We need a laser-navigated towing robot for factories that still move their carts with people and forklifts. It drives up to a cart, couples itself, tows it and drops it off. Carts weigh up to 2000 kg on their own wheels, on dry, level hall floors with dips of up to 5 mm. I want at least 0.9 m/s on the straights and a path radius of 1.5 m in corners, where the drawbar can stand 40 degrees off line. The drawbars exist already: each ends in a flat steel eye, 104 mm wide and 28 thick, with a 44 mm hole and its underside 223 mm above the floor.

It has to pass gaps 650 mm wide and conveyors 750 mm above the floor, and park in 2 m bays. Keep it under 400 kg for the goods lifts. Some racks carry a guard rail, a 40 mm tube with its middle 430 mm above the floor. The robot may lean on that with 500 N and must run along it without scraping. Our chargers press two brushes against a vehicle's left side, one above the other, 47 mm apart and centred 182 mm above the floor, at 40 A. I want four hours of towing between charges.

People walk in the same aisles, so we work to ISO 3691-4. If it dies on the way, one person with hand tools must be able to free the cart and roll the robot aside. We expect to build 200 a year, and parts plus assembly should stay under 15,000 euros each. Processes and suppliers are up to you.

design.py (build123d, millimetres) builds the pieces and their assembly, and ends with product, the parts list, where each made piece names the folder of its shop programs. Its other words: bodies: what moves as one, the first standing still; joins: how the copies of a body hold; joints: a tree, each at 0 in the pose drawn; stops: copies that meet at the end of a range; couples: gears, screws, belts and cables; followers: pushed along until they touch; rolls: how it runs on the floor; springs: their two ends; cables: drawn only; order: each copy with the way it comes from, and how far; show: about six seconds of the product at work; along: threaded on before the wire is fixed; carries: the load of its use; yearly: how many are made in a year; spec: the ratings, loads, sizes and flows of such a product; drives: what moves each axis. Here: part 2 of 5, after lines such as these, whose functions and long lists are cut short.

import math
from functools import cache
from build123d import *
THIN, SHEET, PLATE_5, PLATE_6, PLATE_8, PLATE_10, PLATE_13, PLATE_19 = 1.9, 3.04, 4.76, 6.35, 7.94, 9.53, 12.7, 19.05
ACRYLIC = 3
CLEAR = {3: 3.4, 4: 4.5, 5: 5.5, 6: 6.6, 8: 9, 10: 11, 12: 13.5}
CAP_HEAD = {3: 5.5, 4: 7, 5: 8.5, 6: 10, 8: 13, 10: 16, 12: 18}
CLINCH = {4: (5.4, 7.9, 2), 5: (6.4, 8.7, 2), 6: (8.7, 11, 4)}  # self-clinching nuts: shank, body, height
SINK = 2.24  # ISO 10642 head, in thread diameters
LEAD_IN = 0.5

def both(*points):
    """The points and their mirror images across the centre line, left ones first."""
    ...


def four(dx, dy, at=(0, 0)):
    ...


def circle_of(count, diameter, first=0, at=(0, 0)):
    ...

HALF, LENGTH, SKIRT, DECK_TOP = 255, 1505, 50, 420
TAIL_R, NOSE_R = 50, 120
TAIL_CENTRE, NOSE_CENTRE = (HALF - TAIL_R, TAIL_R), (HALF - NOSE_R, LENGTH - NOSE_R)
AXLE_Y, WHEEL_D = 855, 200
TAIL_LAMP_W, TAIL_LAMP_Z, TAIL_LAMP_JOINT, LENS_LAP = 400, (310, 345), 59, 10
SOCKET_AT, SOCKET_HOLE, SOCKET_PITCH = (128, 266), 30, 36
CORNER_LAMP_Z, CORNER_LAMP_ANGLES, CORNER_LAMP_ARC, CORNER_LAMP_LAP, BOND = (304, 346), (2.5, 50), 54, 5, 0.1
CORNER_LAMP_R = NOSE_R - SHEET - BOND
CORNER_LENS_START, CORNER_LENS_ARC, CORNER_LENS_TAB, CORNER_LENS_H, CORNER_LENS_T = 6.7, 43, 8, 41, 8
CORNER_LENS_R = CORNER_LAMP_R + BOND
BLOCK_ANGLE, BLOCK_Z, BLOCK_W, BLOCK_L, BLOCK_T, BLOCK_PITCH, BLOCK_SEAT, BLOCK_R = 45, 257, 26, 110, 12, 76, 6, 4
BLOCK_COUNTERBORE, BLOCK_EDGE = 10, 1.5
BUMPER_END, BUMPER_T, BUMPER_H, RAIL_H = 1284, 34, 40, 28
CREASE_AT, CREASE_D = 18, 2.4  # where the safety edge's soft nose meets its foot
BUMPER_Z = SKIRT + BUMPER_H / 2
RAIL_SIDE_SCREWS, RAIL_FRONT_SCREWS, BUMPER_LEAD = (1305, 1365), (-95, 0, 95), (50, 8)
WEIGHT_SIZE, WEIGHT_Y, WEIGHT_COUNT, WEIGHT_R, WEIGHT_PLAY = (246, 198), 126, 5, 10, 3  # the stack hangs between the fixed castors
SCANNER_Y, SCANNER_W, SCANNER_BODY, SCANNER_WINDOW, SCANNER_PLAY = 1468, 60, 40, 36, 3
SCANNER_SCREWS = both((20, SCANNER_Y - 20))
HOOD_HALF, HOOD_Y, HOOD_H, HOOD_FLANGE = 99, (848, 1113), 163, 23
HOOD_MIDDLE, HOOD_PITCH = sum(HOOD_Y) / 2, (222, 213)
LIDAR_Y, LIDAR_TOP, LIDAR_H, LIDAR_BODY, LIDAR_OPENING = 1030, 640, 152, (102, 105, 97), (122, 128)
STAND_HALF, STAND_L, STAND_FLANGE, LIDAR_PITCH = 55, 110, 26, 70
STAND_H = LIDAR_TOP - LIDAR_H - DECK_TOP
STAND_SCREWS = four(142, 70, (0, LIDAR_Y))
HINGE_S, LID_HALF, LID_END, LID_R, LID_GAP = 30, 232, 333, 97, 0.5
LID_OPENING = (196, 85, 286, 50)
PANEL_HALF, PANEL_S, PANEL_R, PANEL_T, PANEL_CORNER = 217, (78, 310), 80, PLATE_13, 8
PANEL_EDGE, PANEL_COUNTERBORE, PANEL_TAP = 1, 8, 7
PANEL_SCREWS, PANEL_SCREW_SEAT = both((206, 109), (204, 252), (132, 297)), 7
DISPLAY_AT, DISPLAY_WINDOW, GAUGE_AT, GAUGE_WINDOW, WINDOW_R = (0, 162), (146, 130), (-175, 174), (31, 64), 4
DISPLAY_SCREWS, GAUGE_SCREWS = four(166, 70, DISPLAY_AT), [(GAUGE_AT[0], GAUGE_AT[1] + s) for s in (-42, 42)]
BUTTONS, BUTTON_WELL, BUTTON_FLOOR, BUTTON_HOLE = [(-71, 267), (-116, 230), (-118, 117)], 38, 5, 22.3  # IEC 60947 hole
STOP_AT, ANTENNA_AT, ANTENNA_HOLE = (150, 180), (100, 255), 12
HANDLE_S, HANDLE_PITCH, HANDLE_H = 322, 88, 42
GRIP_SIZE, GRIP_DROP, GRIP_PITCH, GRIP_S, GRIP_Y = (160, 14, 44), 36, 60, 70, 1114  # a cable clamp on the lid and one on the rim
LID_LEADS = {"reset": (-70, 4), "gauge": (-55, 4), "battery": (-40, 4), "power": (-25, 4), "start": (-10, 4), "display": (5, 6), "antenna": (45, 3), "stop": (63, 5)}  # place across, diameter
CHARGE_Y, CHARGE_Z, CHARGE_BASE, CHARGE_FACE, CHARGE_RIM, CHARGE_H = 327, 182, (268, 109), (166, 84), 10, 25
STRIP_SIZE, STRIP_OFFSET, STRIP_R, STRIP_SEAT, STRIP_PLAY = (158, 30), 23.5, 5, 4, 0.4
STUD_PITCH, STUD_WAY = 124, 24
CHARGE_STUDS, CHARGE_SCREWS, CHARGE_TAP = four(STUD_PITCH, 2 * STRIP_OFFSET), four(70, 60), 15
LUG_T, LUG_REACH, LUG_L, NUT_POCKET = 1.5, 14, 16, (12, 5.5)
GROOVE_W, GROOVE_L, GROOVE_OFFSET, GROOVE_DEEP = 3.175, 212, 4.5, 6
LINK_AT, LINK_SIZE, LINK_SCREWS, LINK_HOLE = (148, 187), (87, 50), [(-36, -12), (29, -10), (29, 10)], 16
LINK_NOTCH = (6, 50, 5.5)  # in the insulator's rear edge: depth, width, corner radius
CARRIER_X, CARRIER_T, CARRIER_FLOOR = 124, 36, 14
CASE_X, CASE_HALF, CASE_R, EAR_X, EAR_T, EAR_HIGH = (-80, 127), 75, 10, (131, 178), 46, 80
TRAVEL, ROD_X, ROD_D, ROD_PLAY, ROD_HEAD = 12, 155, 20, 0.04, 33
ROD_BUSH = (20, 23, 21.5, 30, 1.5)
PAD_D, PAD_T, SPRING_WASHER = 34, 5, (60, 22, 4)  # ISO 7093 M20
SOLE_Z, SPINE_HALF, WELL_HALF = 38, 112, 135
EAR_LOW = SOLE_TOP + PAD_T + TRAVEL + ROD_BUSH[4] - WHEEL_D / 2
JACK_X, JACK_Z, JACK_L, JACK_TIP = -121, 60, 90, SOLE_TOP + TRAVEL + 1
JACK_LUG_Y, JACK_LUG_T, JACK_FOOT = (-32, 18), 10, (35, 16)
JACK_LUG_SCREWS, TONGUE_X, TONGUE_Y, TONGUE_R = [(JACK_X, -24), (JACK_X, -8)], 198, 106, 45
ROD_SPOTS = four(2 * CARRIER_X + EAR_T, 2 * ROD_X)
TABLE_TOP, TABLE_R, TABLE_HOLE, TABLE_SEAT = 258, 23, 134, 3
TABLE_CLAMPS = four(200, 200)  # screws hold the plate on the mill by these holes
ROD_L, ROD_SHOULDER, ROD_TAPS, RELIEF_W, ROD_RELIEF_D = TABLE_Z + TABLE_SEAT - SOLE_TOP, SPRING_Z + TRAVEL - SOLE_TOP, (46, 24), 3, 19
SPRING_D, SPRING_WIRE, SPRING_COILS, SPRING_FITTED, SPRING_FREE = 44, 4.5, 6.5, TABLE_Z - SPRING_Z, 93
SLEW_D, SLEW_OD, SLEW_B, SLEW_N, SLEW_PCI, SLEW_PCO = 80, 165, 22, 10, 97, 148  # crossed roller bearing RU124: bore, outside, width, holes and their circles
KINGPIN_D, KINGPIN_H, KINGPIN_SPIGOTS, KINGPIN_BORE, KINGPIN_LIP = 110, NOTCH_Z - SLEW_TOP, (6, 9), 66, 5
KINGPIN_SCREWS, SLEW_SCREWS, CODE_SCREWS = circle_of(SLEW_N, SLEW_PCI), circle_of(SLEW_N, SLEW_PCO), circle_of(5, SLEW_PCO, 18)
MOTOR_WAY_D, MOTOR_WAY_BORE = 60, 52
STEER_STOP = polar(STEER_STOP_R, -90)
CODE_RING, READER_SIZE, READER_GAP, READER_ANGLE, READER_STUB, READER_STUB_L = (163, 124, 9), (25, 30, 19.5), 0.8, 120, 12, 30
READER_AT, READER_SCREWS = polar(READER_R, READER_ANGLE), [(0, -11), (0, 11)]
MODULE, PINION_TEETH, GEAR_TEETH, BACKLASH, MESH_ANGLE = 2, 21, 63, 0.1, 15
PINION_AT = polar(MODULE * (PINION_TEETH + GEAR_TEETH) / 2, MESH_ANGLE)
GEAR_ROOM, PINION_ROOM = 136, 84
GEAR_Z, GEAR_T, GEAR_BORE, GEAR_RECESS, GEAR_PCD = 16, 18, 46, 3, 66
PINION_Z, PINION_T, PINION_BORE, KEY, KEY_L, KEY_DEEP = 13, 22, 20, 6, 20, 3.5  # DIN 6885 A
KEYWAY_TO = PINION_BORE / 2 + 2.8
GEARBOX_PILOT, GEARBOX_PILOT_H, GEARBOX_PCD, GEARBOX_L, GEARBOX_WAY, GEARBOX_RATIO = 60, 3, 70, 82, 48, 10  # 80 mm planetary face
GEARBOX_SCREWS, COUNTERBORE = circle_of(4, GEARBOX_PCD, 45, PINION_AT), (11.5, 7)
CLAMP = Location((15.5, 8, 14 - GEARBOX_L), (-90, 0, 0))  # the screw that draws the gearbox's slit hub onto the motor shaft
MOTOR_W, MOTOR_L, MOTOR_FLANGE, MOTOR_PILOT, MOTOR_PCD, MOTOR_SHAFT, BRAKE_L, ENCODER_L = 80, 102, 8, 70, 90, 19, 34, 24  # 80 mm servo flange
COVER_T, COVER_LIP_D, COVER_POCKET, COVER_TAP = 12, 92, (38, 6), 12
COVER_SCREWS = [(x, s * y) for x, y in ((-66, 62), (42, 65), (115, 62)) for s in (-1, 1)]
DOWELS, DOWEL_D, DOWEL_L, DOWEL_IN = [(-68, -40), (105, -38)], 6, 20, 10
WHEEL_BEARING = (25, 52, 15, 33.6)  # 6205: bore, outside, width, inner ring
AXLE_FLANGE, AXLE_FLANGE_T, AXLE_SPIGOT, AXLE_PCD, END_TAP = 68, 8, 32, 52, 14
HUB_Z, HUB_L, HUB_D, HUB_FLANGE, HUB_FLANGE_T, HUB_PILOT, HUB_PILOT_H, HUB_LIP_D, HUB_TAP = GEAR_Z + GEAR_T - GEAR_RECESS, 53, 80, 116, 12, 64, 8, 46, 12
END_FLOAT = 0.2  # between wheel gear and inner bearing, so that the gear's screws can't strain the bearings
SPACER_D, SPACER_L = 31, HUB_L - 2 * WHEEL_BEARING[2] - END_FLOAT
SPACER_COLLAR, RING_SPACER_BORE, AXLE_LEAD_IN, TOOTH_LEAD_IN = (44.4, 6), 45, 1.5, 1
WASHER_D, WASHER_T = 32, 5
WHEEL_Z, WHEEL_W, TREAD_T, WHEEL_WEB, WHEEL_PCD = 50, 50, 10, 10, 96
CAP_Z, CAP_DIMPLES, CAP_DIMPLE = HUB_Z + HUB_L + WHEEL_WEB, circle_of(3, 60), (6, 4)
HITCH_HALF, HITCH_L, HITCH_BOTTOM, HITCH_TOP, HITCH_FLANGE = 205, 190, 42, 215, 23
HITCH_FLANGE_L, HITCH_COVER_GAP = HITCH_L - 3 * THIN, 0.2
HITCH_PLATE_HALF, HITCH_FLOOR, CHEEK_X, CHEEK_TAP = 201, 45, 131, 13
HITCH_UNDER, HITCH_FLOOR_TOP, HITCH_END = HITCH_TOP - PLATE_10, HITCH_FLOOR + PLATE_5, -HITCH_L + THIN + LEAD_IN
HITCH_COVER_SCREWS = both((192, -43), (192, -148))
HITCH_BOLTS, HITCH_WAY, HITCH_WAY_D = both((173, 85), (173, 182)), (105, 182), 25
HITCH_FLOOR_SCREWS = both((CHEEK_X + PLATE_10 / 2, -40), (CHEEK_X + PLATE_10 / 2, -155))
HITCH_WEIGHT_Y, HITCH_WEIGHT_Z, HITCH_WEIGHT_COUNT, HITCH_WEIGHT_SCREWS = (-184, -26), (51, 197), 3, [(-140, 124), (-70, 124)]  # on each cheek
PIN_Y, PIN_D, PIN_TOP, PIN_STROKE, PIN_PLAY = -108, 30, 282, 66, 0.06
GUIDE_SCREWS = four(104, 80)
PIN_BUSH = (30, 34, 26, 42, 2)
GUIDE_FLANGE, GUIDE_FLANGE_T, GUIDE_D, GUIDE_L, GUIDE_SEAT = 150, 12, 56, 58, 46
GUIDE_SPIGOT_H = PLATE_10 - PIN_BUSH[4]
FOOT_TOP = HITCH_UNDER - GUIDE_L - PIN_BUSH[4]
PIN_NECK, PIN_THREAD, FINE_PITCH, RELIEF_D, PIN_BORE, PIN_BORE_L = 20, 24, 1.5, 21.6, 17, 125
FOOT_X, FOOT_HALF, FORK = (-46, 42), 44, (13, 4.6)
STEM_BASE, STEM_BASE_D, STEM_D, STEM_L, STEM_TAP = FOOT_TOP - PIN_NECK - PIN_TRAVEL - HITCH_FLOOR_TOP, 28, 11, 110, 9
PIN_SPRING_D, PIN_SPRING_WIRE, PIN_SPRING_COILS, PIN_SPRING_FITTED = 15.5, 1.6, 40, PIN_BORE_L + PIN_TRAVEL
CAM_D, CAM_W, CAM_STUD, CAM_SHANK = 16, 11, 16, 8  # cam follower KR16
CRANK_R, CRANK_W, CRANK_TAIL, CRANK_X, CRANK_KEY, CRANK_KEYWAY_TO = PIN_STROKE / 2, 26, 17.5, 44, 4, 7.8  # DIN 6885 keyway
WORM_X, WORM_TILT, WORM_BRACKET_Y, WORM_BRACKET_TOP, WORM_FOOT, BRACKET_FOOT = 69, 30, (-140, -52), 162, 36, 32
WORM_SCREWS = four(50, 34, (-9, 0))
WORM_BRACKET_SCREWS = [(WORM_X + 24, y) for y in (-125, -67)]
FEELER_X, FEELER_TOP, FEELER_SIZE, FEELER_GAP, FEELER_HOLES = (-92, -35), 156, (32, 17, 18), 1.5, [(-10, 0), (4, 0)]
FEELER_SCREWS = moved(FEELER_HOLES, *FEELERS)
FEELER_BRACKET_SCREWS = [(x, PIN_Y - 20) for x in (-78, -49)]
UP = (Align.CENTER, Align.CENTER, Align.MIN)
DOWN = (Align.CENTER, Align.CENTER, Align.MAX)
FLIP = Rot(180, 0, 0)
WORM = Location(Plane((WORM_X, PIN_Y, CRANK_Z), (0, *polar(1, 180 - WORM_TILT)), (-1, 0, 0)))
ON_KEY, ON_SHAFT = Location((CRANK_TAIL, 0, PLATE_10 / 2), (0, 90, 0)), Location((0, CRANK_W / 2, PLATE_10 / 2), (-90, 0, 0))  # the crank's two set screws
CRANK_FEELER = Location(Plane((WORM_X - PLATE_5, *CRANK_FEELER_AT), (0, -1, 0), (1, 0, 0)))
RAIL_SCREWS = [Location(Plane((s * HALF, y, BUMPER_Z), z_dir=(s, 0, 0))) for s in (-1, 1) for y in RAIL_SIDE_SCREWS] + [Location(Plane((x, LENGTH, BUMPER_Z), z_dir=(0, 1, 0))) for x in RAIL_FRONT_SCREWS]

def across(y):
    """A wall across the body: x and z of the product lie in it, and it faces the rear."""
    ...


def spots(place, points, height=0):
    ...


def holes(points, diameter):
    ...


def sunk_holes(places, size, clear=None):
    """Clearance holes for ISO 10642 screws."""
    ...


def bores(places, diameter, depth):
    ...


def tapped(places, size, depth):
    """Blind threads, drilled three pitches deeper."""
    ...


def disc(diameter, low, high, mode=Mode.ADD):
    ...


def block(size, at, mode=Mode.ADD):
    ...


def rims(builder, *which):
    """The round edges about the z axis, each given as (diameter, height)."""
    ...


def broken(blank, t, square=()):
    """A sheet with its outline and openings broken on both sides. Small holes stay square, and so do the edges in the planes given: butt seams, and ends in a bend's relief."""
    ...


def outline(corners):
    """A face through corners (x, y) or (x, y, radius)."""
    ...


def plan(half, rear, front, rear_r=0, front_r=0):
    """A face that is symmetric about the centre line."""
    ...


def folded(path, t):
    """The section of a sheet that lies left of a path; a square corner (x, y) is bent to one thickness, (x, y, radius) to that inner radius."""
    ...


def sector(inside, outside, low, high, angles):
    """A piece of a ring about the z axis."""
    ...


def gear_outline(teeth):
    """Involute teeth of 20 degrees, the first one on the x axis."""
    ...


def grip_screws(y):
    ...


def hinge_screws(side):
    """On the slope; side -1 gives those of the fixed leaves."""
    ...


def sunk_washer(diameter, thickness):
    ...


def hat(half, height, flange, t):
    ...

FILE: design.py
def make_hood_side():
    half = (HOOD_Y[1] - HOOD_Y[0]) / 2
    with BuildPart() as side:
        extrude(Plane.XZ * folded([(HOOD_HALF + HOOD_FLANGE, THIN), (HOOD_HALF, THIN), (HOOD_HALF, HOOD_H)], THIN), half, both=True)
        fillet(side.edges().filter_by(Axis.X).group_by(Axis.Z)[-1], 2 * THIN)
        holes([(HOOD_PITCH[0] / 2, s * HOOD_PITCH[1] / 2) for s in (-1, 1)], CLEAR[5])
    return side.part


def make_lidar_stand():
    with BuildPart() as stand:
        extrude(Plane.XZ.offset(-LIDAR_Y) * hat(STAND_HALF, STAND_H, STAND_FLANGE, THIN), STAND_L / 2, both=True)
        holes(STAND_SCREWS + four(LIDAR_PITCH, LIDAR_PITCH, (0, LIDAR_Y)), CLEAR[5])
    return stand.part


# ---- Lid and control panel
def hinge_strip_blank():
    with BuildPart() as strip:
        extrude(plan(LID_HALF, 0, HINGE_S - LID_GAP, 3), SHEET)
        holes(hinge_screws(-1), CLEAR[6])
    return strip.part


def make_hinge_strip():
    return broken(hinge_strip_blank(), SHEET)


def handle_screws():
    return both((HANDLE_PITCH / 2, HANDLE_S))


def lid_blank():
    half, start, end, radius = LID_OPENING
    with BuildPart() as lid:
        extrude(plan(LID_HALF, HINGE_S + LID_GAP, LID_END, front_r=LID_R), SHEET)
        extrude(plan(half, start, end, 5, radius), SHEET, mode=Mode.SUBTRACT)
        holes(hinge_screws(1), CLINCH[6][0])
        holes(PANEL_SCREWS, CLINCH[4][0])
        sunk_holes(spots(Pos(), grip_screws(GRIP_S), SHEET), 4)
        sunk_holes([Pos(*p) * FLIP for p in handle_screws()], 4)
    return lid.part


def make_lid():
    return broken(lid_blank(), SHEET)


def make_control_panel():
    with BuildPart() as panel:
        extrude(plan(PANEL_HALF, *PANEL_S, PANEL_CORNER, PANEL_R), PANEL_T)
        chamfer(panel.faces().sort_by(Axis.Z)[-1].edges(), PANEL_EDGE)
        with BuildSketch():
            with Locations(DISPLAY_AT):
                RectangleRounded(*DISPLAY_WINDOW, WINDOW_R)
            with Locations(GAUGE_AT):
                RectangleRounded(*GAUGE_WINDOW, WINDOW_R)
        extrude(amount=PANEL_T, mode=Mode.SUBTRACT)
        holes(BUTTONS + [STOP_AT], BUTTON_HOLE)
        bores(spots(Pos(), BUTTONS + [STOP_AT], PANEL_T), BUTTON_WELL, PANEL_T - BUTTON_FLOOR)
        holes([ANTENNA_AT], ANTENNA_HOLE)
        holes(PANEL_SCREWS, CLEAR[4])
        bores(spots(Pos(), PANEL_SCREWS, PANEL_T), PANEL_COUNTERBORE, PANEL_T - PANEL_SCREW_SEAT)
        tapped([Pos(*p) * FLIP for p in DISPLAY_SCREWS + GAUGE_SCREWS], 3, PANEL_TAP)
    return panel.part


# ---- Fittings on the walls
def tail_lens(start, end):
    with BuildPart() as lens:
        extrude(outline([(start, TAIL_LAMP_Z[0] - LENS_LAP), (end, TAIL_LAMP_Z[0] - LENS_LAP), (end, TAIL_LAMP_Z[1] + LENS_LAP), (start, TAIL_LAMP_Z[1] + LENS_LAP)]), ACRYLIC)
    return lens.part


def make_long_tail_lens():
    return tail_lens(-TAIL_CENTRE[0], TAIL_LAMP_JOINT - 0.5)


def make_short_tail_lens():
    return tail_lens(TAIL_LAMP_JOINT + 0.5, TAIL_CENTRE[0])


def make_corner_lens():
    """Stands out through its window; the bending form grips its straight end."""
    with BuildPart() as lens:
        with BuildSketch(Plane.XZ):
            with Locations((CORNER_LENS_R + CORNER_LENS_T / 2, 0)):
                Rectangle(CORNER_LENS_T, CORNER_LENS_H)
        revolve(axis=Axis.Z, revolution_arc=CORNER_LENS_ARC)
        with Locations((CORNER_LENS_R + CORNER_LENS_T / 2, -CORNER_LENS_TAB / 2)):
            Box(CORNER_LENS_T, CORNER_LENS_TAB, CORNER_LENS_H)
    return lens.part


def make_link_window():
    with BuildPart() as window:
        with BuildSketch():
            RectangleRounded(*LINK_SIZE, 6)
        extrude(amount=ACRYLIC)
        holes(LINK_SCREWS, CLEAR[3])
    return window.part


def make_corner_block():
    with BuildPart() as part:
        with BuildSketch(Plane.XY.offset(BLOCK_T)):
            RectangleRounded(BLOCK_W, BLOCK_L, BLOCK_R)
        extrude(amount=-2 * BLOCK_T)
        chamfer(part.faces().sort_by(Axis.Z)[-1].edges(), BLOCK_EDGE)
        with Locations((0, 0, -TAIL_R)):  # its back lies on the shell's corner
            Cylinder(TAIL_R, 2 * BLOCK_L, rotation=(90, 0, 0), mode=Mode.SUBTRACT)
        with Locations((0, -BLOCK_PITCH / 2, BLOCK_T), (0, BLOCK_PITCH / 2, BLOCK_T)):
            CounterBoreHole(CLEAR[5] / 2, BLOCK_COUNTERBORE / 2, BLOCK_T - BLOCK_SEAT)
    return part.part


def link_notch():
    depth, width, radius = LINK_NOTCH
    return Pos(CHARGE_BASE[0] / 2 + depth, 0) * plan(2 * depth, -width / 2, width / 2, radius, radius)


def make_charging_insulator():
    with BuildPart() as plate:
        Box(*CHARGE_BASE, CHARGE_RIM, align=UP)
        with BuildSketch(Plane.XY.offset(CHARGE_RIM)):
            Rectangle(*CHARGE_BASE)
        with BuildSketch(Plane.XY.offset(CHARGE_H)):
            Rectangle(*CHARGE_FACE)
        loft(ruled=True)  # ramps that lead the charger's brushes on
        with BuildSketch(Plane.XY.offset(CHARGE_H)):
            with Locations((0, -STRIP_OFFSET), (0, STRIP_OFFSET)):
                RectangleRounded(STRIP_SIZE[0] + STRIP_PLAY, STRIP_SIZE[1] + STRIP_PLAY, STRIP_R + STRIP_PLAY / 2)
        extrude(amount=-STRIP_SEAT, mode=Mode.SUBTRACT)
        with BuildSketch(Plane.XY.offset(CHARGE_H)):  # creepage grooves between the poles
            with Locations((0, -GROOVE_OFFSET), (0, GROOVE_OFFSET)):
                SlotOverall(GROOVE_L, GROOVE_W)
        extrude(amount=-GROOVE_DEEP, mode=Mode.SUBTRACT)
        extrude(link_notch(), CHARGE_H, mode=Mode.SUBTRACT)
        holes(CHARGE_STUDS, CLEAR[6])
        bores(spots(Pos(), CHARGE_STUDS, CHARGE_H - STRIP_SEAT), *NUT_POCKET)  # a nut under the strip keeps its contact tight when the nylon creeps
        tapped([Pos(*p) * FLIP for p in CHARGE_SCREWS], 5, CHARGE_TAP)
    return plate.part


def make_contact_strip():
    with BuildPart() as strip:
        with BuildSketch():
            RectangleRounded(*STRIP_SIZE, STRIP_R)
        extrude(amount=PLATE_5)
        sunk_holes(spots(Pos(), both((STUD_PITCH / 2, 0)), PLATE_5), 6)
    return strip.part


def make_bumper_rail():
    out = HALF + SHEET
    with BuildPart() as rail:
        section = folded([(out, BUMPER_END + 6), (out, LENGTH + SHEET, NOSE_R), (-out, LENGTH + SHEET, NOSE_R), (-out, BUMPER_END + 6)], SHEET)
        extrude(Pos(0, 0, BUMPER_Z) * section, RAIL_H / 2, both=True)
        for place in RAIL_SCREWS:
            with Locations(place * Pos(0, 0, SHEET)):
                CounterSinkHole(CLEAR[3] / 2, SINK * 3 / 2, 2 * SHEET, counter_sink_angle=90)
        bores([across(LENGTH) * Pos(BUMPER_LEAD[0], BUMPER_Z)], BUMPER_LEAD[1], SHEET)
    return rail.part


# ---- Drive
def carrier_outline():
    half = [(CASE_X[1], -CASE_HALF, CASE_R), (CASE_X[1], EAR_LOW, CASE_R), (EAR_X[1], EAR_LOW, 3), (EAR_X[1], EAR_HIGH, 3)]
    return outline(half + [(CASE_X[0] if x == CASE_X[1] else -x, y, r) for x, y, r in half[::-1]])


def bush_seats(y):
    """Places on the axes of a carrier's two guide rods, pointing up."""
    return [Location((s * ROD_X, y, EAR_T / 2), (-90, 0, 0)) for s in (-1, 1)]


def make_carrier():
    face = Pos(0, 0, CARRIER_T)
    with BuildPart() as carrier:
        extrude(carrier_outline(), EAR_T)
        block((2 * EAR_X[0], 4 * EAR_HIGH, EAR_T), (0, 0, CARRIER_T), Mode.SUBTRACT)
        bores([face], GEAR_ROOM, CARRIER_T - CARRIER_FLOOR)
        bores(spots(face, [PINION_AT]), PINION_ROOM, CARRIER_T - CARRIER_FLOOR)
        Hole(AXLE_SPIGOT / 2)
        holes(circle_of(4, AXLE_PCD, 45), 6)
        holes([PINION_AT], GEARBOX_WAY)
        bores([Pos(*PINION_AT) * FLIP], GEARBOX_PILOT, GEARBOX_PILOT_H + 0.5)
        chamfer(rims(carrier, (AXLE_SPIGOT, 0)) + [e for e in carrier.edges().group_by(Axis.Z)[0].filter_by(GeomType.CIRCLE) if abs(2 * e.radius - GEARBOX_PILOT) < 0.01], LEAD_IN)
        holes(GEARBOX_SCREWS, CLEAR[6])
        bores(spots(Pos(), GEARBOX_SCREWS, CARRIER_FLOOR), *COUNTERBORE)
        tapped(spots(face, COVER_SCREWS + JACK_LUG_SCREWS), 6, COVER_TAP)
        bores(spots(face, DOWELS), DOWEL_D, DOWEL_IN + 2)
        holes(bush_seats(0), ROD_BUSH[1])  # H7, for a flanged bush at each end
        chamfer([e for e in carrier.edges().filter_by(GeomType.CIRCLE) if abs(2 * e.radius - ROD_BUSH[1]) < 0.01], ROD_BUSH[4])
    return carrier.part


def jack_lug_holes():
    """Where the jack's thread and the two screw holes start; the lug lies with the carrier's z as its x."""
    return Location((JACK_Z, JACK_LUG_Y[1], PLATE_19 / 2), (-90, 0, 0)), [Location((CARRIER_T + JACK_LUG_T, y, PLATE_19 / 2), (0, 90, 0)) for _, y in JACK_LUG_SCREWS]


def make_jack_lug():
    (low, high), (reach, foot), (jack, screws) = JACK_LUG_Y, JACK_FOOT, jack_lug_holes()
    front, tip = CARRIER_T + JACK_LUG_T, CARRIER_T + reach
    with BuildPart() as lug:
        extrude(outline([(CARRIER_T, low), (front, low, 2), (front, high - foot, 3), (tip, high - foot, 2), (tip, high, 2), (CARRIER_T, high)]), PLATE_19)
        bores([jack], 10, foot)
        bores(screws, CLEAR[6], JACK_LUG_T)
    return lug.part


def make_gear_cover():
    with BuildPart() as cover:
        with BuildSketch():
            with Locations((sum(CASE_X) / 2, 0)):
                RectangleRounded(CASE_X[1] - CASE_X[0], 2 * CASE_HALF, CASE_R)
        extrude(amount=COVER_T)
        Hole(COVER_LIP_D / 2)
        disc(SEAL_OD, 0, SEAL_W + 0.3, Mode.SUBTRACT)  # H8, for the 80 x 100 x 10 seal
        chamfer(rims(cover, (SEAL_OD, 0)), LEAD_IN)
        bores([Pos(*PINION_AT) * FLIP], *COVER_POCKET)
        holes(DOWELS, DOWEL_D + 0.03)
        sunk_holes(spots(Pos(), COVER_SCREWS, COVER_T), 6)
    return cover.part


def make_axle():
    spigot, seat, shoulder, end = AXLE_SPIGOT - 0.03, WHEEL_BEARING[0] - 0.01, HUB_Z + END_FLOAT, HUB_Z + HUB_L - 0.5
    with BuildPart() as axle:
        disc(AXLE_FLANGE, -AXLE_FLANGE_T, 0)
        disc(spigot, 0, shoulder)
        disc(seat, shoulder, end)  # g6: the inner rings stand still, and are clamped
        chamfer(rims(axle, (AXLE_FLANGE, -AXLE_FLANGE_T), (spigot, shoulder)), LEAD_IN)
        chamfer(rims(axle, (seat, end)), AXLE_LEAD_IN)
        tapped([(0, 0, end)], 6, END_TAP)
        holes(circle_of(4, AXLE_PCD, 45), CLEAR[6])
    return axle.part


def make_hub():
    barrel, seat, pilot, top = HUB_D - 0.04, WHEEL_BEARING[1] - 0.025, HUB_PILOT - 0.05, HUB_L + HUB_PILOT_H
    with BuildPart() as hub:
        disc(barrel, 0, HUB_L)
        disc(HUB_FLANGE, HUB_L - HUB_FLANGE_T, HUB_L)
        disc(pilot, HUB_L, top)
        Hole(HUB_LIP_D / 2)
        disc(seat, 0, HUB_L, Mode.SUBTRACT)  # N7, for two 6205 bearings
        chamfer(rims(hub, (barrel, 0), (seat, 0), (pilot, top), (HUB_FLANGE, HUB_L)), 1)
        holes(circle_of(6, WHEEL_PCD, 30), 8)
        tapped([Pos(*p) * FLIP for p in circle_of(6, GEAR_PCD, 30)], 6, HUB_TAP)
    return hub.part


def make_bearing_spacer():
    bore = WHEEL_BEARING[0] + 0.2
    with BuildPart() as spacer:
        disc(SPACER_D, 0, SPACER_L)
        disc(SPACER_COLLAR[0], (SPACER_L - SPACER_COLLAR[1]) / 2, (SPACER_L + SPACER_COLLAR[1]) / 2)  # keeps it on the axis until the axle is in
        Hole(bore / 2)
        chamfer(rims(spacer, (bore, SPACER_L)), LEAD_IN)
    return spacer.part


def make_ring_spacer():  # the inner bearing is pressed home against it
    outside = WHEEL_BEARING[1] - 0.15
    with BuildPart() as spacer:
        disc(outside, 0, SPACER_L)
        Hole(RING_SPACER_BORE / 2)
        chamfer(rims(spacer, (outside, SPACER_L), (RING_SPACER_BORE, SPACER_L)), LEAD_IN)
    return spacer.part


def gear_blank(teeth, width, leading):
    """The turned rim, chamfered at the end that goes into mesh first."""
    tip = MODULE * (teeth + 2) + 0.02
    with BuildPart(mode=Mode.PRIVATE) as blank:
        disc(tip, 0, width)
        chamfer(rims(blank, (tip, leading)), TOOTH_LEAD_IN)
    return blank.part


def make_wheel_gear():
    with BuildPart() as gear:
        extrude(gear_outline(GEAR_TEETH), GEAR_T, dir=(0, 0, 1))
        add(gear_blank(GEAR_TEETH, GEAR_T, 0), mode=Mode.INTERSECT)
        Hole(GEAR_BORE / 2)
        disc(HUB_D, GEAR_T - GEAR_RECESS, GEAR_T, Mode.SUBTRACT)  # centres it on the hub
        sunk_holes([Pos(*p) * FLIP for p in circle_of(6, GEAR_PCD, 30)], 6)
    return gear.part


def make_pinion():
    with BuildPart() as pinion:
        extrude(gear_outline(PINION_TEETH), PINION_T, dir=(0, 0, 1))
        add(gear_blank(PINION_TEETH, PINION_T, PINION_T), mode=Mode.INTERSECT)
        Hole(PINION_BORE / 2)
        chamfer(rims(pinion, (PINION_BORE, 0)), LEAD_IN)
        block((KEYWAY_TO, KEY, PINION_T), (KEYWAY_TO / 2, 0, 0), Mode.SUBTRACT)
    return pinion.part


def make_end_washer():
    return sunk_washer(WASHER_D, WASHER_T)


def make_hub_cap():
    with BuildPart() as cap:
        disc(HUB_FLANGE, 0, PLATE_8)
        sunk_holes(spots(Pos(), circle_of(6, WHEEL_PCD, 30), PLATE_8), 8)
        bores(spots(Pos(), CAP_DIMPLES, PLATE_8), *CAP_DIMPLE)
    return cap.part


def make_guide_rod():
    run, head = ROD_D - ROD_PLAY, ROD_HEAD - 0.1
    with BuildPart() as rod:
        disc(run, 0, ROD_SHOULDER - RELIEF_W)  # f7, hardened and ground, for the composite bushes
        disc(ROD_RELIEF_D, ROD_SHOULDER - RELIEF_W, ROD_SHOULDER)
        disc(head, ROD_SHOULDER, ROD_L)  # guides the spring, and its shoulder is the bump stop
        chamfer(rims(rod, (run, 0), (head, ROD_L)), 1)
        chamfer(rims(rod, (head, ROD_SHOULDER)), LEAD_IN)
        tapped([FLIP], 10, ROD_TAPS[0])
        tapped([(0, 0, ROD_L)], 12, ROD_TAPS[1])
    return rod.part


def turntable_outline():
    x, y = ROD_SPOTS[-1]
    return plan(x + TABLE_R, -y - TABLE_R, y + TABLE_R, TABLE_R, TABLE_R)


def make_turntable():  # the seats of bearing and rods are milled in one set-up
    with BuildPart() as table:
        extrude(turntable_outline(), PLATE_13)
        Hole(TABLE_HOLE / 2)
        bores([FLIP], SLEW_OD + 0.05, TABLE_SEAT)
        bores([Pos(*p) * FLIP for p in ROD_SPOTS], ROD_HEAD, TABLE_SEAT)
        chamfer([e for e in table.faces().sort_by(Axis.Z)[0].inner_wires().edges()], LEAD_IN)
        sunk_holes(spots(Pos(), ROD_SPOTS, PLATE_13), 12)
        holes(SLEW_SCREWS, 5)
        holes(CODE_SCREWS, 4)
        holes([STEER_STOP], 10)
        holes(TABLE_CLAMPS, CLEAR[6])
    return table.part


def sole_plate_blank():
    with BuildPart() as sole:
        extrude(turntable_outline(), PLATE_6)
        with BuildSketch():  # wells for the carriers
            with Locations(*both((SPINE_HALF + HALF / 2, 0))):
                RectangleRounded(HALF, 2 * WELL_HALF, 6)
        extrude(amount=PLATE_6, mode=Mode.SUBTRACT)
        end = ROD_X + TABLE_R
        tongue = outline([(0, -end), (TONGUE_X, -end, TONGUE_R), (TONGUE_X, -TONGUE_Y, 6), (0, -TONGUE_Y)])
        for turn in (0, 180):  # under the jack screws
            extrude(Rot(0, 0, turn) * tongue, PLATE_6)
        fillet([e for e in sole.edges().filter_by(Axis.Z) if math.dist((abs(e.center().X), abs(e.center().Y)), (SPINE_HALF, TONGUE_Y)) < 0.01], 6)
        holes(ROD_SPOTS, CLEAR[10])
    return sole.part


def make_sole_plate():  # ties the rods' lower ends; its four long bolts draw the springs down from their free length
    return broken(sole_plate_blank(), PLATE_6)


def make_kingpin():  # hollow, for the motors' leads
    lower, upper, bottom, top = SLEW_D - 0.04, SLEW_D - 0.3, -KINGPIN_SPIGOTS[0], KINGPIN_H + KINGPIN_SPIGOTS[1]
    with BuildPart() as pin:
        disc(KINGPIN_D, 0, KINGPIN_H)
        disc(lower, bottom, 0)
        disc(upper, KINGPIN_H, top)
        Hole(MOTOR_WAY_D / 2)
        disc(KINGPIN_BORE, bottom, top - KINGPIN_LIP, Mode.SUBTRACT)
        chamfer(rims(pin, (lower, bottom), (upper, top), (KINGPIN_BORE, bottom)), 1)
        holes(KINGPIN_SCREWS, CLEAR[5])
    return pin.part


def tube(outside, inside, length):
    with BuildPart() as ring:
        disc(outside, 0, length)
        Hole(inside / 2)
    return ring.part


def make_wheel_spring():
    return tube(SPRING_D, SPRING_D - 2 * SPRING_WIRE, SPRING_FITTED)


def make_droop_pad():
    return tube(PAD_D, ROD_D + 0.5, PAD_T)


# ---- Hitch
def guide_screws():
    return [(x, PIN_Y + y) for x, y in GUIDE_SCREWS]


def hitch_back_blank():
    with BuildPart() as back:
        extrude(plan(HITCH_PLATE_HALF, HITCH_FLOOR, HITCH_UNDER), PLATE_10)
        holes(HITCH_BOLTS, CLEAR[12])
        holes([HITCH_WAY], HITCH_WAY_D)
    return back.part


def make_hitch_back():
    return broken(hitch_back_blank(), PLATE_10)


def hitch_top_blank():
    with BuildPart() as top:
        extrude(plan(HITCH_PLATE_HALF, HITCH_END, 0), PLATE_10)
        holes([(0, PIN_Y)], GUIDE_SEAT)
        sunk_holes(spots(Pos(), guide_screws(), PLATE_10), 8)  # flush, so that the drawbar's eye passes 8 above
        holes(HITCH_COVER_SCREWS, 8)
    return top.part


def make_hitch_top():
    return broken(hitch_top_blank(), PLATE_10)

def make_hitch_cheek():
    rear = HITCH_END + 4
    with BuildPart() as cheek:
        extrude(outline([(rear, HITCH_FLOOR_TOP), (-PLATE_10, HITCH_FLOOR_TOP), (-PLATE_10, HITCH_UNDER), (rear, HITCH_UNDER)]), PLATE_10)
        tapped([Location((y, HITCH_FLOOR_TOP, PLATE_10 / 2), (90, 0, 0)) for _, y in HITCH_FLOOR_SCREWS[:2]], 5, CHEEK_TAP)
        holes(HITCH_WEIGHT_SCREWS, 8)
    return cheek.part


def make_hitch_weight():  # with the counterweights it loads the fixed castors
    with BuildPart() as weight:
        with BuildSketch():
            with Locations((sum(HITCH_WEIGHT_Y) / 2, sum(HITCH_WEIGHT_Z) / 2)):
                RectangleRounded(HITCH_WEIGHT_Y[1] - HITCH_WEIGHT_Y[0], HITCH_WEIGHT_Z[1] - HITCH_WEIGHT_Z[0], WEIGHT_R)
        extrude(amount=PLATE_19)
        sunk_holes(spots(Pos(), HITCH_WEIGHT_SCREWS, PLATE_19), 8)
    return weight.part


def hitch_bottom_blank():
    with BuildPart() as bottom:
        extrude(plan(HITCH_PLATE_HALF, HITCH_END, -PLATE_10 - LEAD_IN), PLATE_5)
        sunk_holes([Pos(*p) * FLIP for p in HITCH_FLOOR_SCREWS + WORM_BRACKET_SCREWS + FEELER_BRACKET_SCREWS + [(0, PIN_Y)]], 5)
    return bottom.part


def make_hitch_bottom():
    return broken(hitch_bottom_blank(), PLATE_5)


def hitch_cover_blank():
    bend_start = HITCH_TOP - THIN
    with BuildPart() as cover:
        walls = folded([(-HITCH_HALF, -HITCH_COVER_GAP), (-HITCH_HALF, -HITCH_L), (HITCH_HALF, -HITCH_L), (HITCH_HALF, -HITCH_COVER_GAP)], THIN)
        extrude(Pos(0, 0, HITCH_BOTTOM) * walls, bend_start - HITCH_BOTTOM)
        flange = folded([(HITCH_HALF, HITCH_BOTTOM), (HITCH_HALF, HITCH_TOP + THIN), (HITCH_HALF - HITCH_FLANGE, HITCH_TOP + THIN)], THIN)
        right = extrude(Plane.XZ.offset(HITCH_COVER_GAP) * flange, HITCH_FLANGE_L)
        mirror(right, Plane.YZ)
        holes(HITCH_COVER_SCREWS, CLEAR[8])
    return cover.part


def make_hitch_cover():
    return broken(hitch_cover_blank(), THIN, [Plane.XZ.offset(HITCH_COVER_GAP + HITCH_FLANGE_L)])


def make_pin_guide():
    spigot = GUIDE_SEAT - 0.3
    with BuildPart() as guide:
        disc(GUIDE_D, -GUIDE_L, 0)
        disc(GUIDE_FLANGE, -GUIDE_FLANGE_T, 0)
        disc(spigot, 0, GUIDE_SPIGOT_H)
        Hole(PIN_BUSH[1] / 2)  # H7, for the flanged bushes
        chamfer(rims(guide, (spigot, GUIDE_SPIGOT_H), (PIN_BUSH[1], GUIDE_SPIGOT_H), (PIN_BUSH[1], -GUIDE_L), (GUIDE_D, -GUIDE_L)), LEAD_IN)
        holes(GUIDE_SCREWS, 8)
    return guide.part


def make_hitch_pin():
    run, top = PIN_D - PIN_PLAY, PIN_TOP - FOOT_TOP
    with BuildPart() as pin:
        disc(run, 0, top)
        disc(RELIEF_D, -RELIEF_W, 0)
        disc(PIN_THREAD, -PIN_NECK, -RELIEF_W)  # M24 x 1.5
        chamfer(rims(pin, (run, top), (PIN_THREAD, -PIN_NECK)), 1)
        disc(PIN_BORE, -PIN_NECK, PIN_BORE_L - PIN_NECK, Mode.SUBTRACT)  # houses the spring
    return pin.part


def make_pin_foot():
    with BuildPart() as foot:
        with BuildSketch():
            with Locations((sum(FOOT_X) / 2, 0)):
                RectangleRounded(FOOT_X[1] - FOOT_X[0], 2 * FOOT_HALF, 4)
            with Locations((FOOT_X[0], 0)):  # the fork runs on the switch bracket, so that the foot can't turn
                Rectangle(2 * FORK[0], FORK[1], mode=Mode.SUBTRACT)
            Circle(PIN_THREAD / 2 + 0.15, mode=Mode.SUBTRACT)
        extrude(amount=PLATE_6)
    return foot.part


def make_spring_stem():
    with BuildPart() as stem:
        disc(STEM_BASE_D, 0, STEM_BASE)
        disc(STEM_D, STEM_BASE, STEM_BASE + STEM_L)
        chamfer(rims(stem, (STEM_D, STEM_BASE + STEM_L)), 1)
        tapped([FLIP], 5, STEM_TAP)
    return stem.part


def make_pin_spring():
    return tube(PIN_SPRING_D, PIN_SPRING_D - 2 * PIN_SPRING_WIRE, PIN_SPRING_FITTED)


def crank_outline():
    return outline([(-CRANK_R - CRANK_W / 2, -CRANK_W / 2, 12), (CRANK_TAIL, -CRANK_W / 2, 3), (CRANK_TAIL, CRANK_W / 2, 3), (-CRANK_R - CRANK_W / 2, CRANK_W / 2, 12)])


def make_crank():
    with BuildPart() as crank:
        extrude(crank_outline(), PLATE_10)
        Hole(WORM_SHAFT / 2 + 0.015)
        block((CRANK_KEYWAY_TO, CRANK_KEY, PLATE_10), (CRANK_KEYWAY_TO / 2, 0, 0), Mode.SUBTRACT)
        holes([(-CRANK_R, 0)], 6.02)  # H7, for the cam follower's shank
        bores([ON_KEY], 5, CRANK_TAIL)
        bores([ON_SHAFT], 5, CRANK_W / 2)
    return crank.part


def make_motor_bracket():
    with BuildPart() as bracket:
        section = folded([(WORM_X - PLATE_5, WORM_BRACKET_TOP), (WORM_X - PLATE_5, HITCH_FLOOR_TOP), (WORM_X + WORM_FOOT, HITCH_FLOOR_TOP)], PLATE_5)
        extrude(Plane.XZ.offset(-WORM_BRACKET_Y[1]) * section, WORM_BRACKET_Y[1] - WORM_BRACKET_Y[0])
        bores([WORM * Pos(0, 0, PLATE_5)], WORM_BOSS + 0.3, PLATE_5)
        bores(spots(WORM, WORM_SCREWS, PLATE_5), CLEAR[5], PLATE_5)
        bores(flipped(spots(CRANK_FEELER, FEELER_HOLES)), 3, PLATE_5)
        holes(WORM_BRACKET_SCREWS, 5)
    return bracket.part


def make_switch_bracket():
    face = PIN_Y + SHEET / 2
    with BuildPart() as bracket:
        section = folded([(face - BRACKET_FOOT, HITCH_FLOOR_TOP), (face, HITCH_FLOOR_TOP), (face, FEELER_TOP)], SHEET)
        extrude(Plane.YZ.offset(FEELER_X[0]) * section, FEELER_X[1] - FEELER_X[0])
        bores(spots(across(face - SHEET), FEELER_SCREWS), 3, SHEET)
        holes(FEELER_BRACKET_SCREWS, CLINCH[5][0])
    return bracket.part


# ---- Standard parts
def hexagon(flats, low, high, mode=Mode.ADD):
    with BuildSketch(Plane.XY.offset(low), mode=Mode.PRIVATE) as section:
        RegularPolygon(flats / 2, 6, major_radius=False)
    extrude(section.sketch, high - low, mode=mode)


@cache
def cap_screw(d, length):  # ISO 4762
    with BuildPart() as screw:
        disc(CAP_HEAD[d], 0, d)
        disc(d, -length, 0)
        chamfer(rims(screw, (CAP_HEAD[d], d), (d, -length)), 0.08 * d)
        hexagon({3: 2.5, 4: 3, 5: 4, 6: 5, 8: 6, 10: 8, 12: 10}[d], 0.45 * d, d, Mode.SUBTRACT)
    return screw.part


@cache
def sunk_screw(d, length):  # ISO 10642
    with BuildPart() as screw:
        Cone(d / 2, SINK * d / 2, (SINK - 1) * d / 2, align=DOWN)
        disc(d, -length, 0)
        hexagon({3: 2, 4: 2.5, 5: 3, 6: 4, 8: 5, 12: 8}[d], -0.44 * d, 0, Mode.SUBTRACT)
    return screw.part


@cache
def button_screw(d, length):  # ISO 7380
    head, high = {3: 5.7, 4: 7.6, 5: 9.5, 6: 10.5}[d], 0.55 * d
    with BuildPart() as screw:
        disc(head, 0, high)
        fillet(rims(screw, (head, high)), 0.8 * high)
        disc(d, -length, 0)
        hexagon({3: 2, 4: 2.5, 5: 3, 6: 4}[d], 0.4 * high, high, Mode.SUBTRACT)
    return screw.part


def hex_bolt(d, length, flats, high):  # ISO 4017
    with BuildPart() as bolt:
        hexagon(flats, 0, high)
        disc(d, -length, 0)
        chamfer(rims(bolt, (d, -length)), 0.06 * d)
    return bolt.part


def set_screw(d, length):  # ISO 4026
    with BuildPart() as screw:
        disc(d, -length, 0)
        chamfer(rims(screw, (d, -length)), 0.12 * d)
        hexagon(d / 2, -d / 2, 0, Mode.SUBTRACT)
    return screw.part


@cache
def nut(d, flats, high):
    with BuildPart() as part:
        hexagon(flats, 0, high)
        Hole(d / 2)
    return part.part


def lock_nut(d, flats, body, high):  # ISO 7040
    with BuildPart() as part:
        hexagon(flats, 0, body)
        disc(flats - 0.5, body, high)
        Hole(d / 2)
    return part.part


@cache
def clinch_nut(d):
    shank, body, high = CLINCH[d]
    with BuildPart() as part:
        disc(shank, -0.9, 0)
        disc(body, 0, high)
        Hole(d / 2)
    return part.part


def dowel(d, length):  # ISO 2338
    with BuildPart() as pin:
        disc(d, 0, length)
        chamfer(pin.edges().filter_by(GeomType.CIRCLE), 0.1 * d)
    return pin.part


def bearing_ring(outside, inside, width, seat):
    with BuildPart() as ring:
        disc(outside, 0, width)
        Hole(inside / 2)
        chamfer(rims(ring, (seat, 0), (seat, width)), 0.3)
    return ring.part


def inner_ring(bore, outside, width, ring):
    return bearing_ring(ring, bore, width, bore)


def outer_ring(bore, outside, width, ring):
    return bearing_ring(outside, ring + 0.6, width, outside)


def flanged_bush(bore, outside, length, flange, t):
    with BuildPart() as bush:
        disc(outside + 0.04, t - length, 0)  # sold oversize, for an H7 bore
        disc(flange, 0, t)
        chamfer(rims(bush, (outside + 0.04, t - length)), 0.6)
        Hole(bore / 2)
    return bush.part


def parallel_key(width, length):  # DIN 6885 A
    with BuildPart() as key:
        with BuildSketch():
            SlotOverall(length, width)
        extrude(amount=width)
    return key.part


def square_key(width, length):  # DIN 6885 B
    with BuildPart() as key:
        Box(length, width, width, align=UP)
    return key.part


# ---- Bought drive units
KEY_PLACE = Location((PINION_BORE / 2 - KEY_DEEP, 0, PINION_Z + PINION_T / 2 - 0.3), (0, 90, 0))
SHAFT_END = PINION_Z + PINION_T - 0.4


def make_gearbox_case():
    with BuildPart() as case:
        disc(MOTOR_W, -GEARBOX_L, 0)
        disc(GEARBOX_PILOT - 0.03, 0, GEARBOX_PILOT_H)
        with BuildSketch(Plane.XY.offset(-GEARBOX_L)):  # motor adapter
            RectangleRounded(MOTOR_W, MOTOR_W, 6)
        extrude(amount=26)
        Hole(12.6)
        disc(52.4, -GEARBOX_L, -16, Mode.SUBTRACT)
        disc(MOTOR_PILOT, -GEARBOX_L, -GEARBOX_L + 4, Mode.SUBTRACT)
        bores([CLAMP * Pos(0, 0, 40)], 10, 40)
        bores(circle_of(4, GEARBOX_PCD, 45), 6, 12)
        bores([Pos(*p, -GEARBOX_L) * FLIP for p in circle_of(4, MOTOR_PCD, 45)], 6, 14)
    return case.part


def make_gearbox_output():
    with BuildPart() as shaft:
        disc(52.2, -40, -16.1)  # planet carrier
        disc(25, -16.1, PINION_Z)
        disc(PINION_BORE - 0.02, PINION_Z, SHAFT_END)
        with BuildSketch(Plane(KEY_PLACE)):
            SlotOverall(KEY_L, KEY)
        extrude(amount=KEY, mode=Mode.SUBTRACT)
        bores([(0, 0, SHAFT_END)], 6, END_TAP)
    return shaft.part


def make_gearbox_input():
    with BuildPart() as hub:
        disc(52.2, -52, -40.2)  # sun gear in its bearing
        disc(46, -GEARBOX_L + 6, -52)  # clamping hub
        disc(MOTOR_SHAFT, -GEARBOX_L, -GEARBOX_L + 36, Mode.SUBTRACT)
        block((30, 1.5, 22), (15, 0, -GEARBOX_L), Mode.SUBTRACT)
        bores([CLAMP * Pos(0, 0, 20)], 9.5, 20)
        bores([CLAMP], CLEAR[5], 8)
        bores([CLAMP], 5, 30)
    return hub.part


def make_motor_stator():
    with BuildPart() as stator:
        with BuildSketch():
            RectangleRounded(MOTOR_W, MOTOR_W, 6)
        extrude(amount=-MOTOR_L)
        with BuildSketch(Plane.XY.offset(-MOTOR_FLANGE)):  # corner reliefs for the screws
            with Locations(*circle_of(4, MOTOR_PCD + 12, 45)):
                Circle(12)
        extrude(amount=-MOTOR_L, mode=Mode.SUBTRACT)
        disc(MOTOR_PILOT - 0.03, 0, 3)
        block((24, 14, 26), (0, MOTOR_W / 2 + 7, -MOTOR_L + 6))  # power socket
        Hole(10.05)
        disc(45, -MOTOR_L + 14, -16, Mode.SUBTRACT)
        holes(circle_of(4, MOTOR_PCD, 45), CLEAR[6])
    return stator.part


def make_motor_rotor():
    with BuildPart() as rotor:
        disc(MOTOR_SHAFT, 0, 35)
        disc(20, -MOTOR_L, 0)
        disc(44, -MOTOR_L + 14.1, -16.1)  # magnets
        disc(11, -MOTOR_L - BRAKE_L - ENCODER_L + 8, -MOTOR_L)
        disc(58, -MOTOR_L - 9, -MOTOR_L - 3)  # brake disc
    return rotor.part


def make_motor_brake():
    with BuildPart() as brake:
        disc(76, -BRAKE_L, 0)
        block((14, 16, 14), (0, 44, -BRAKE_L + 6))  # socket
        disc(60, -9.3, 0, Mode.SUBTRACT)
        Hole(6)
    return brake.part


def make_motor_encoder():
    with BuildPart() as encoder:
        disc(60, -ENCODER_L, 0)
        fillet(rims(encoder, (60, -ENCODER_L)), 3)
        block((16, 18, 14), (0, 37, -ENCODER_L + 5))  # socket
        disc(11.2, -ENCODER_L + 7, 0, Mode.SUBTRACT)
    return encoder.part


def make_wheel_centre():
    rim, web = WHEEL_D - 2 * TREAD_T, HUB_Z + HUB_L - WHEEL_Z
    with BuildPart() as centre:
        disc(rim, 0, WHEEL_W)
        disc(rim + 4, WHEEL_W / 2 - 5, WHEEL_W / 2 + 5)  # the tread is cast round this rib
        disc(rim - 20, 0, web, Mode.SUBTRACT)
        disc(rim - 20, web + WHEEL_WEB, WHEEL_W, Mode.SUBTRACT)
        Hole(HUB_PILOT / 2)
        holes(circle_of(6, WHEEL_PCD, 30), CLEAR[8])
    return centre.part


def make_wheel_tread():
    with BuildPart() as tread:
        disc(WHEEL_D, 0, WHEEL_W)
        fillet(tread.edges().filter_by(GeomType.CIRCLE), 4)
        add(make_wheel_centre(), mode=Mode.SUBTRACT)
        Hole(WHEEL_D / 2 - TREAD_T)
    return tread.part


def make_code_ring():
    outside, inside, thickness = CODE_RING
    with BuildPart() as ring:
        disc(outside, 0, thickness)
        disc(TABLE_HOLE - 0.1, -3, 0)
        Hole(inside / 2)
        sunk_holes(spots(Pos(), CODE_SCREWS, thickness), 4)
    return ring.part


def make_code_reader():
    with BuildPart() as reader:
        Box(*READER_SIZE, align=DOWN)
        fillet(reader.edges().filter_by(Axis.Z), 2)
        disc(READER_STUB, 0, READER_STUB_L)  # its M12 socket
        bores(READER_SCREWS, 3, 9)
    return reader.part


def make_cam_stud():
    with BuildPart() as stud:
        disc(6, -CAM_STUD, 0)
        disc(11, 0, 0.6)
        disc(8, 0.6, CAM_W + 0.6)
        disc(11, CAM_W + 0.6, CAM_W + 1.2)
        hexagon(3, CAM_W - 2, CAM_W + 1.2, Mode.SUBTRACT)
    return stud.part


def make_cam_roller():
    return tube(CAM_D, 8.06, CAM_W - 0.2)


def make_proximity_switch():
    with BuildPart() as switch:
        Box(FEELER_SIZE[0], FEELER_SIZE[2], FEELER_SIZE[1], align=DOWN)
        chamfer(switch.edges().filter_by(Axis.X), 1)
        holes(FEELER_HOLES, CLEAR[3])
    return switch.part


# ---- Bought fittings
def make_lidar_body():
    with BuildPart() as body:
        Box(*LIDAR_BODY, align=UP)
        fillet(body.edges().filter_by(Axis.Z), 6)
        chamfer(body.faces().sort_by(Axis.Z)[-1].edges(), 2)
        with Locations(*spots(across(-LIDAR_BODY[1] / 2), both((20, 35)))):  # M12 sockets
            Cylinder(8, 16, align=UP)
        bores([Pos(*p) * FLIP for p in four(LIDAR_PITCH, LIDAR_PITCH)], 5, 10)
    return body.part


def make_lidar_collar():
    with BuildPart() as collar:
        with BuildSketch(Plane.XY.offset(LIDAR_BODY[2])):
            RectangleRounded(LIDAR_BODY[0] - 5, LIDAR_BODY[1] - 5, 4)
        extrude(amount=2)
    return collar.part


def make_lidar_window():
    with BuildPart() as window:
        with Locations((0, 0, LIDAR_BODY[2] + 2)):
            Cone(45, 44, LIDAR_H - LIDAR_BODY[2] - 16, align=UP)
    return window.part


def make_lidar_cap():
    with BuildPart() as cap:
        disc(93, LIDAR_H - 11, LIDAR_H)
        disc(90, LIDAR_H - 14, LIDAR_H - 11)  # the lip that holds the window
        chamfer(rims(cap, (93, LIDAR_H)), 4)
        bores([(0, 0, LIDAR_H)], 6, 0.5)
    return cap.part


def make_scanner():
    with BuildPart() as scanner:
        Box(SCANNER_W, SCANNER_W, SCANNER_BODY, align=DOWN)
        fillet(scanner.edges().filter_by(Axis.Z), 5)
        with Locations((0, 0, -SCANNER_BODY)):
            Cone(23, 26, SCANNER_WINDOW, align=DOWN)
        bores(local(SCANNER_SCREWS, (0, SCANNER_Y)), 5, 10)
    return scanner.part


def make_port():
    with BuildPart() as port:
        disc(34, 0, 5)
        disc(24, -22, 0)
        disc(22, 5, 9)
        block((14, 12, 8), (0, 0, 1), Mode.SUBTRACT)
    return port.part


def port_cap(ajar):
    """A rubber cap that hangs on the port's flange by its strap."""
    with BuildPart() as cap:
        disc(37, 0, 5)
        block((9, 8, 5), (0, 20, 0))
        disc(34, 0, 5, Mode.SUBTRACT)
        with Locations(Location((17, 0, 5), (0, ajar, 0)) * Pos(-17, 0, 0)):
            Cylinder(18.5, 7, align=UP)
            Cylinder(11, 4, align=UP, mode=Mode.SUBTRACT)
        block((3, 8, 8), (18.6, 0, 0))
    return cap.part


def make_tail_socket():
    with BuildPart() as socket:
        with BuildSketch():
            RectangleRounded(46, 46, 4)
        extrude(amount=3)
        disc(32, 3, 16)
        disc(SOCKET_HOLE - 0.5, -22, 0)
        holes(four(SOCKET_PITCH, SOCKET_PITCH), CLEAR[3])
    return socket.part


def make_socket_cap():
    with BuildPart() as cap:
        disc(38, 8, 28)
        chamfer(rims(cap, (38, 28)), 2)
        bores(spots(Pos(), circle_of(10, 41), 28), 6, 16)  # grip flutes
        disc(10, 28, 35)
        disc(32, 8, 16, Mode.SUBTRACT)
    return cap.part


def make_safety_edge():
    with BuildPart() as edge:
        with BuildLine() as path:
            FilletPolyline((HALF, BUMPER_END, BUMPER_Z), (HALF, LENGTH, BUMPER_Z), (-HALF, LENGTH, BUMPER_Z), (-HALF, BUMPER_END, BUMPER_Z), radius=NOSE_R)
        with BuildSketch(Plane.XZ.offset(-BUMPER_END)):
            with Locations((HALF, BUMPER_Z)):
                add(outline([(0.2, -BUMPER_H / 2), (BUMPER_T, -BUMPER_H / 2, 13), (BUMPER_T, BUMPER_H / 2, 13), (0.2, BUMPER_H / 2)]))
                Rectangle(2 * SHEET, RAIL_H + 0.2, mode=Mode.SUBTRACT)
                with Locations((CREASE_AT, -BUMPER_H / 2), (CREASE_AT, BUMPER_H / 2)):
                    Circle(CREASE_D / 2, mode=Mode.SUBTRACT)
        sweep(path=path.wire())
        with Locations(across(LENGTH + SHEET + 1) * Pos(BUMPER_LEAD[0], BUMPER_Z)):  # its lead's sleeve lines the hole in rail and shell
            Cylinder(BUMPER_LEAD[1] / 2 - 0.5, 4 * SHEET, align=UP)
    return edge.part


def make_tail_lamp():
    with BuildPart() as lamp:
        Box(TAIL_LAMP_W, TAIL_LAMP_Z[1] - TAIL_LAMP_Z[0] + 12, 12, align=DOWN)
        Box(TAIL_LAMP_W - 8, TAIL_LAMP_Z[1] - TAIL_LAMP_Z[0], 7, align=DOWN, mode=Mode.SUBTRACT)
        with Locations((0, 0, -7)), GridLocations(32, 0, 12, 1):
            Cylinder(7, 4, align=UP)  # the LEDs' round optics show through the red lens
    return lamp.part


def make_corner_lamp():
    (low, high), lap = CORNER_LAMP_Z, CORNER_LAMP_LAP
    with BuildPart() as lamp:
        add(sector(CORNER_LAMP_R - 12, CORNER_LAMP_R, low - lap, high + lap, (0, CORNER_LAMP_ARC)))
        add(sector(CORNER_LAMP_R - 6, CORNER_LAMP_R, low + lap, high - lap, (7, CORNER_LAMP_ARC - 7)), mode=Mode.SUBTRACT)
    return lamp.part


def make_charger_link():
    with BuildPart() as link:
        Box(40, 32, 16, align=DOWN)
        fillet(link.edges().filter_by(Axis.Z), 3)
        disc(12, 0, 2)
    return link.part


def make_handle():
    foot = HANDLE_PITCH / 2
    with BuildPart() as handle:
        bow = outline([(-foot - 7, 0), (-foot + 6, 0), (-foot + 12, HANDLE_H - 9, 5), (foot - 12, HANDLE_H - 9, 5), (foot - 6, 0), (foot + 7, 0), (foot - 4, HANDLE_H, 4), (-foot + 4, HANDLE_H, 4)])
        extrude(Plane.XZ * bow, 7, both=True)
        bores([Pos(*p) * FLIP for p in both((foot, 0))], 4, 9)
    return handle.part


def make_push_button():
    with BuildPart() as button:
        disc(30, 0, 6)
        chamfer(rims(button, (30, 6)), 1)
        disc(24, 5.5, 6, Mode.SUBTRACT)
        disc(23, 5.5, 6.5)
        disc(22, -20, 0)
        disc(18, -34, -20)
    return button.part


def instrument(window, case, screws):
    """A screen that looks through a window of the panel, with ears for its screws."""
    with BuildPart() as unit:
        Box(*case, align=DOWN)
        with BuildSketch():
            with Locations(*screws):
                Rectangle(14, 14)
        extrude(amount=-2)
        with BuildSketch():
            RectangleRounded(window[0] - 1, window[1] - 1, WINDOW_R)
        extrude(amount=3)
        holes(screws, CLEAR[3])
    return unit.part


def make_display():
    return instrument(DISPLAY_WINDOW, (156, 140, 28), [(x - DISPLAY_AT[0], y - DISPLAY_AT[1]) for x, y in DISPLAY_SCREWS])


def make_battery_gauge():
    return instrument(GAUGE_WINDOW, (35, 72, 20), [(x - GAUGE_AT[0], y - GAUGE_AT[1]) for x, y in GAUGE_SCREWS])


def make_antenna():
    with BuildPart() as antenna:
        disc(44, 0, 15)
        fillet(rims(antenna, (44, 15)), 7)
        disc(ANTENNA_HOLE, -PANEL_T - 9, 0)
    return antenna.part


def grommet(hole, plate, *ways):
    """Each way is (x, y, diameter)."""
    with BuildPart() as ring:
        disc(hole, -plate, 0)
        disc(hole + 6, 0, 3)
        disc(hole + 3, -plate - 3, -plate)
        for x, y, diameter in ways:
            holes([(x, y)], diameter)
    return ring.part


def make_cable_clamp():
    length, width, high = GRIP_SIZE
    with BuildPart() as clamp:
        Box(length, width, high, align=DOWN)
        with Locations(*spots(Pos(), both((length / 2, 0)))):
            Box(length - GRIP_PITCH - width, width, 2 * (2 * GRIP_DROP - high), mode=Mode.SUBTRACT)
        for x, diameter in LID_LEADS.values():
            bores([across(-width / 2) * Pos(x, -GRIP_DROP)], diameter, width)
        bores(grip_screws(0), 4, 12)
    return clamp.part


# ---- Bought electrics
def local(points, at):
    return [(x - at[0], y - at[1]) for x, y in points]


def posts(points, diameter, low, high):
    with Locations(*spots(Pos(), points, low)):
        Cylinder(diameter / 2, high - low, align=UP)
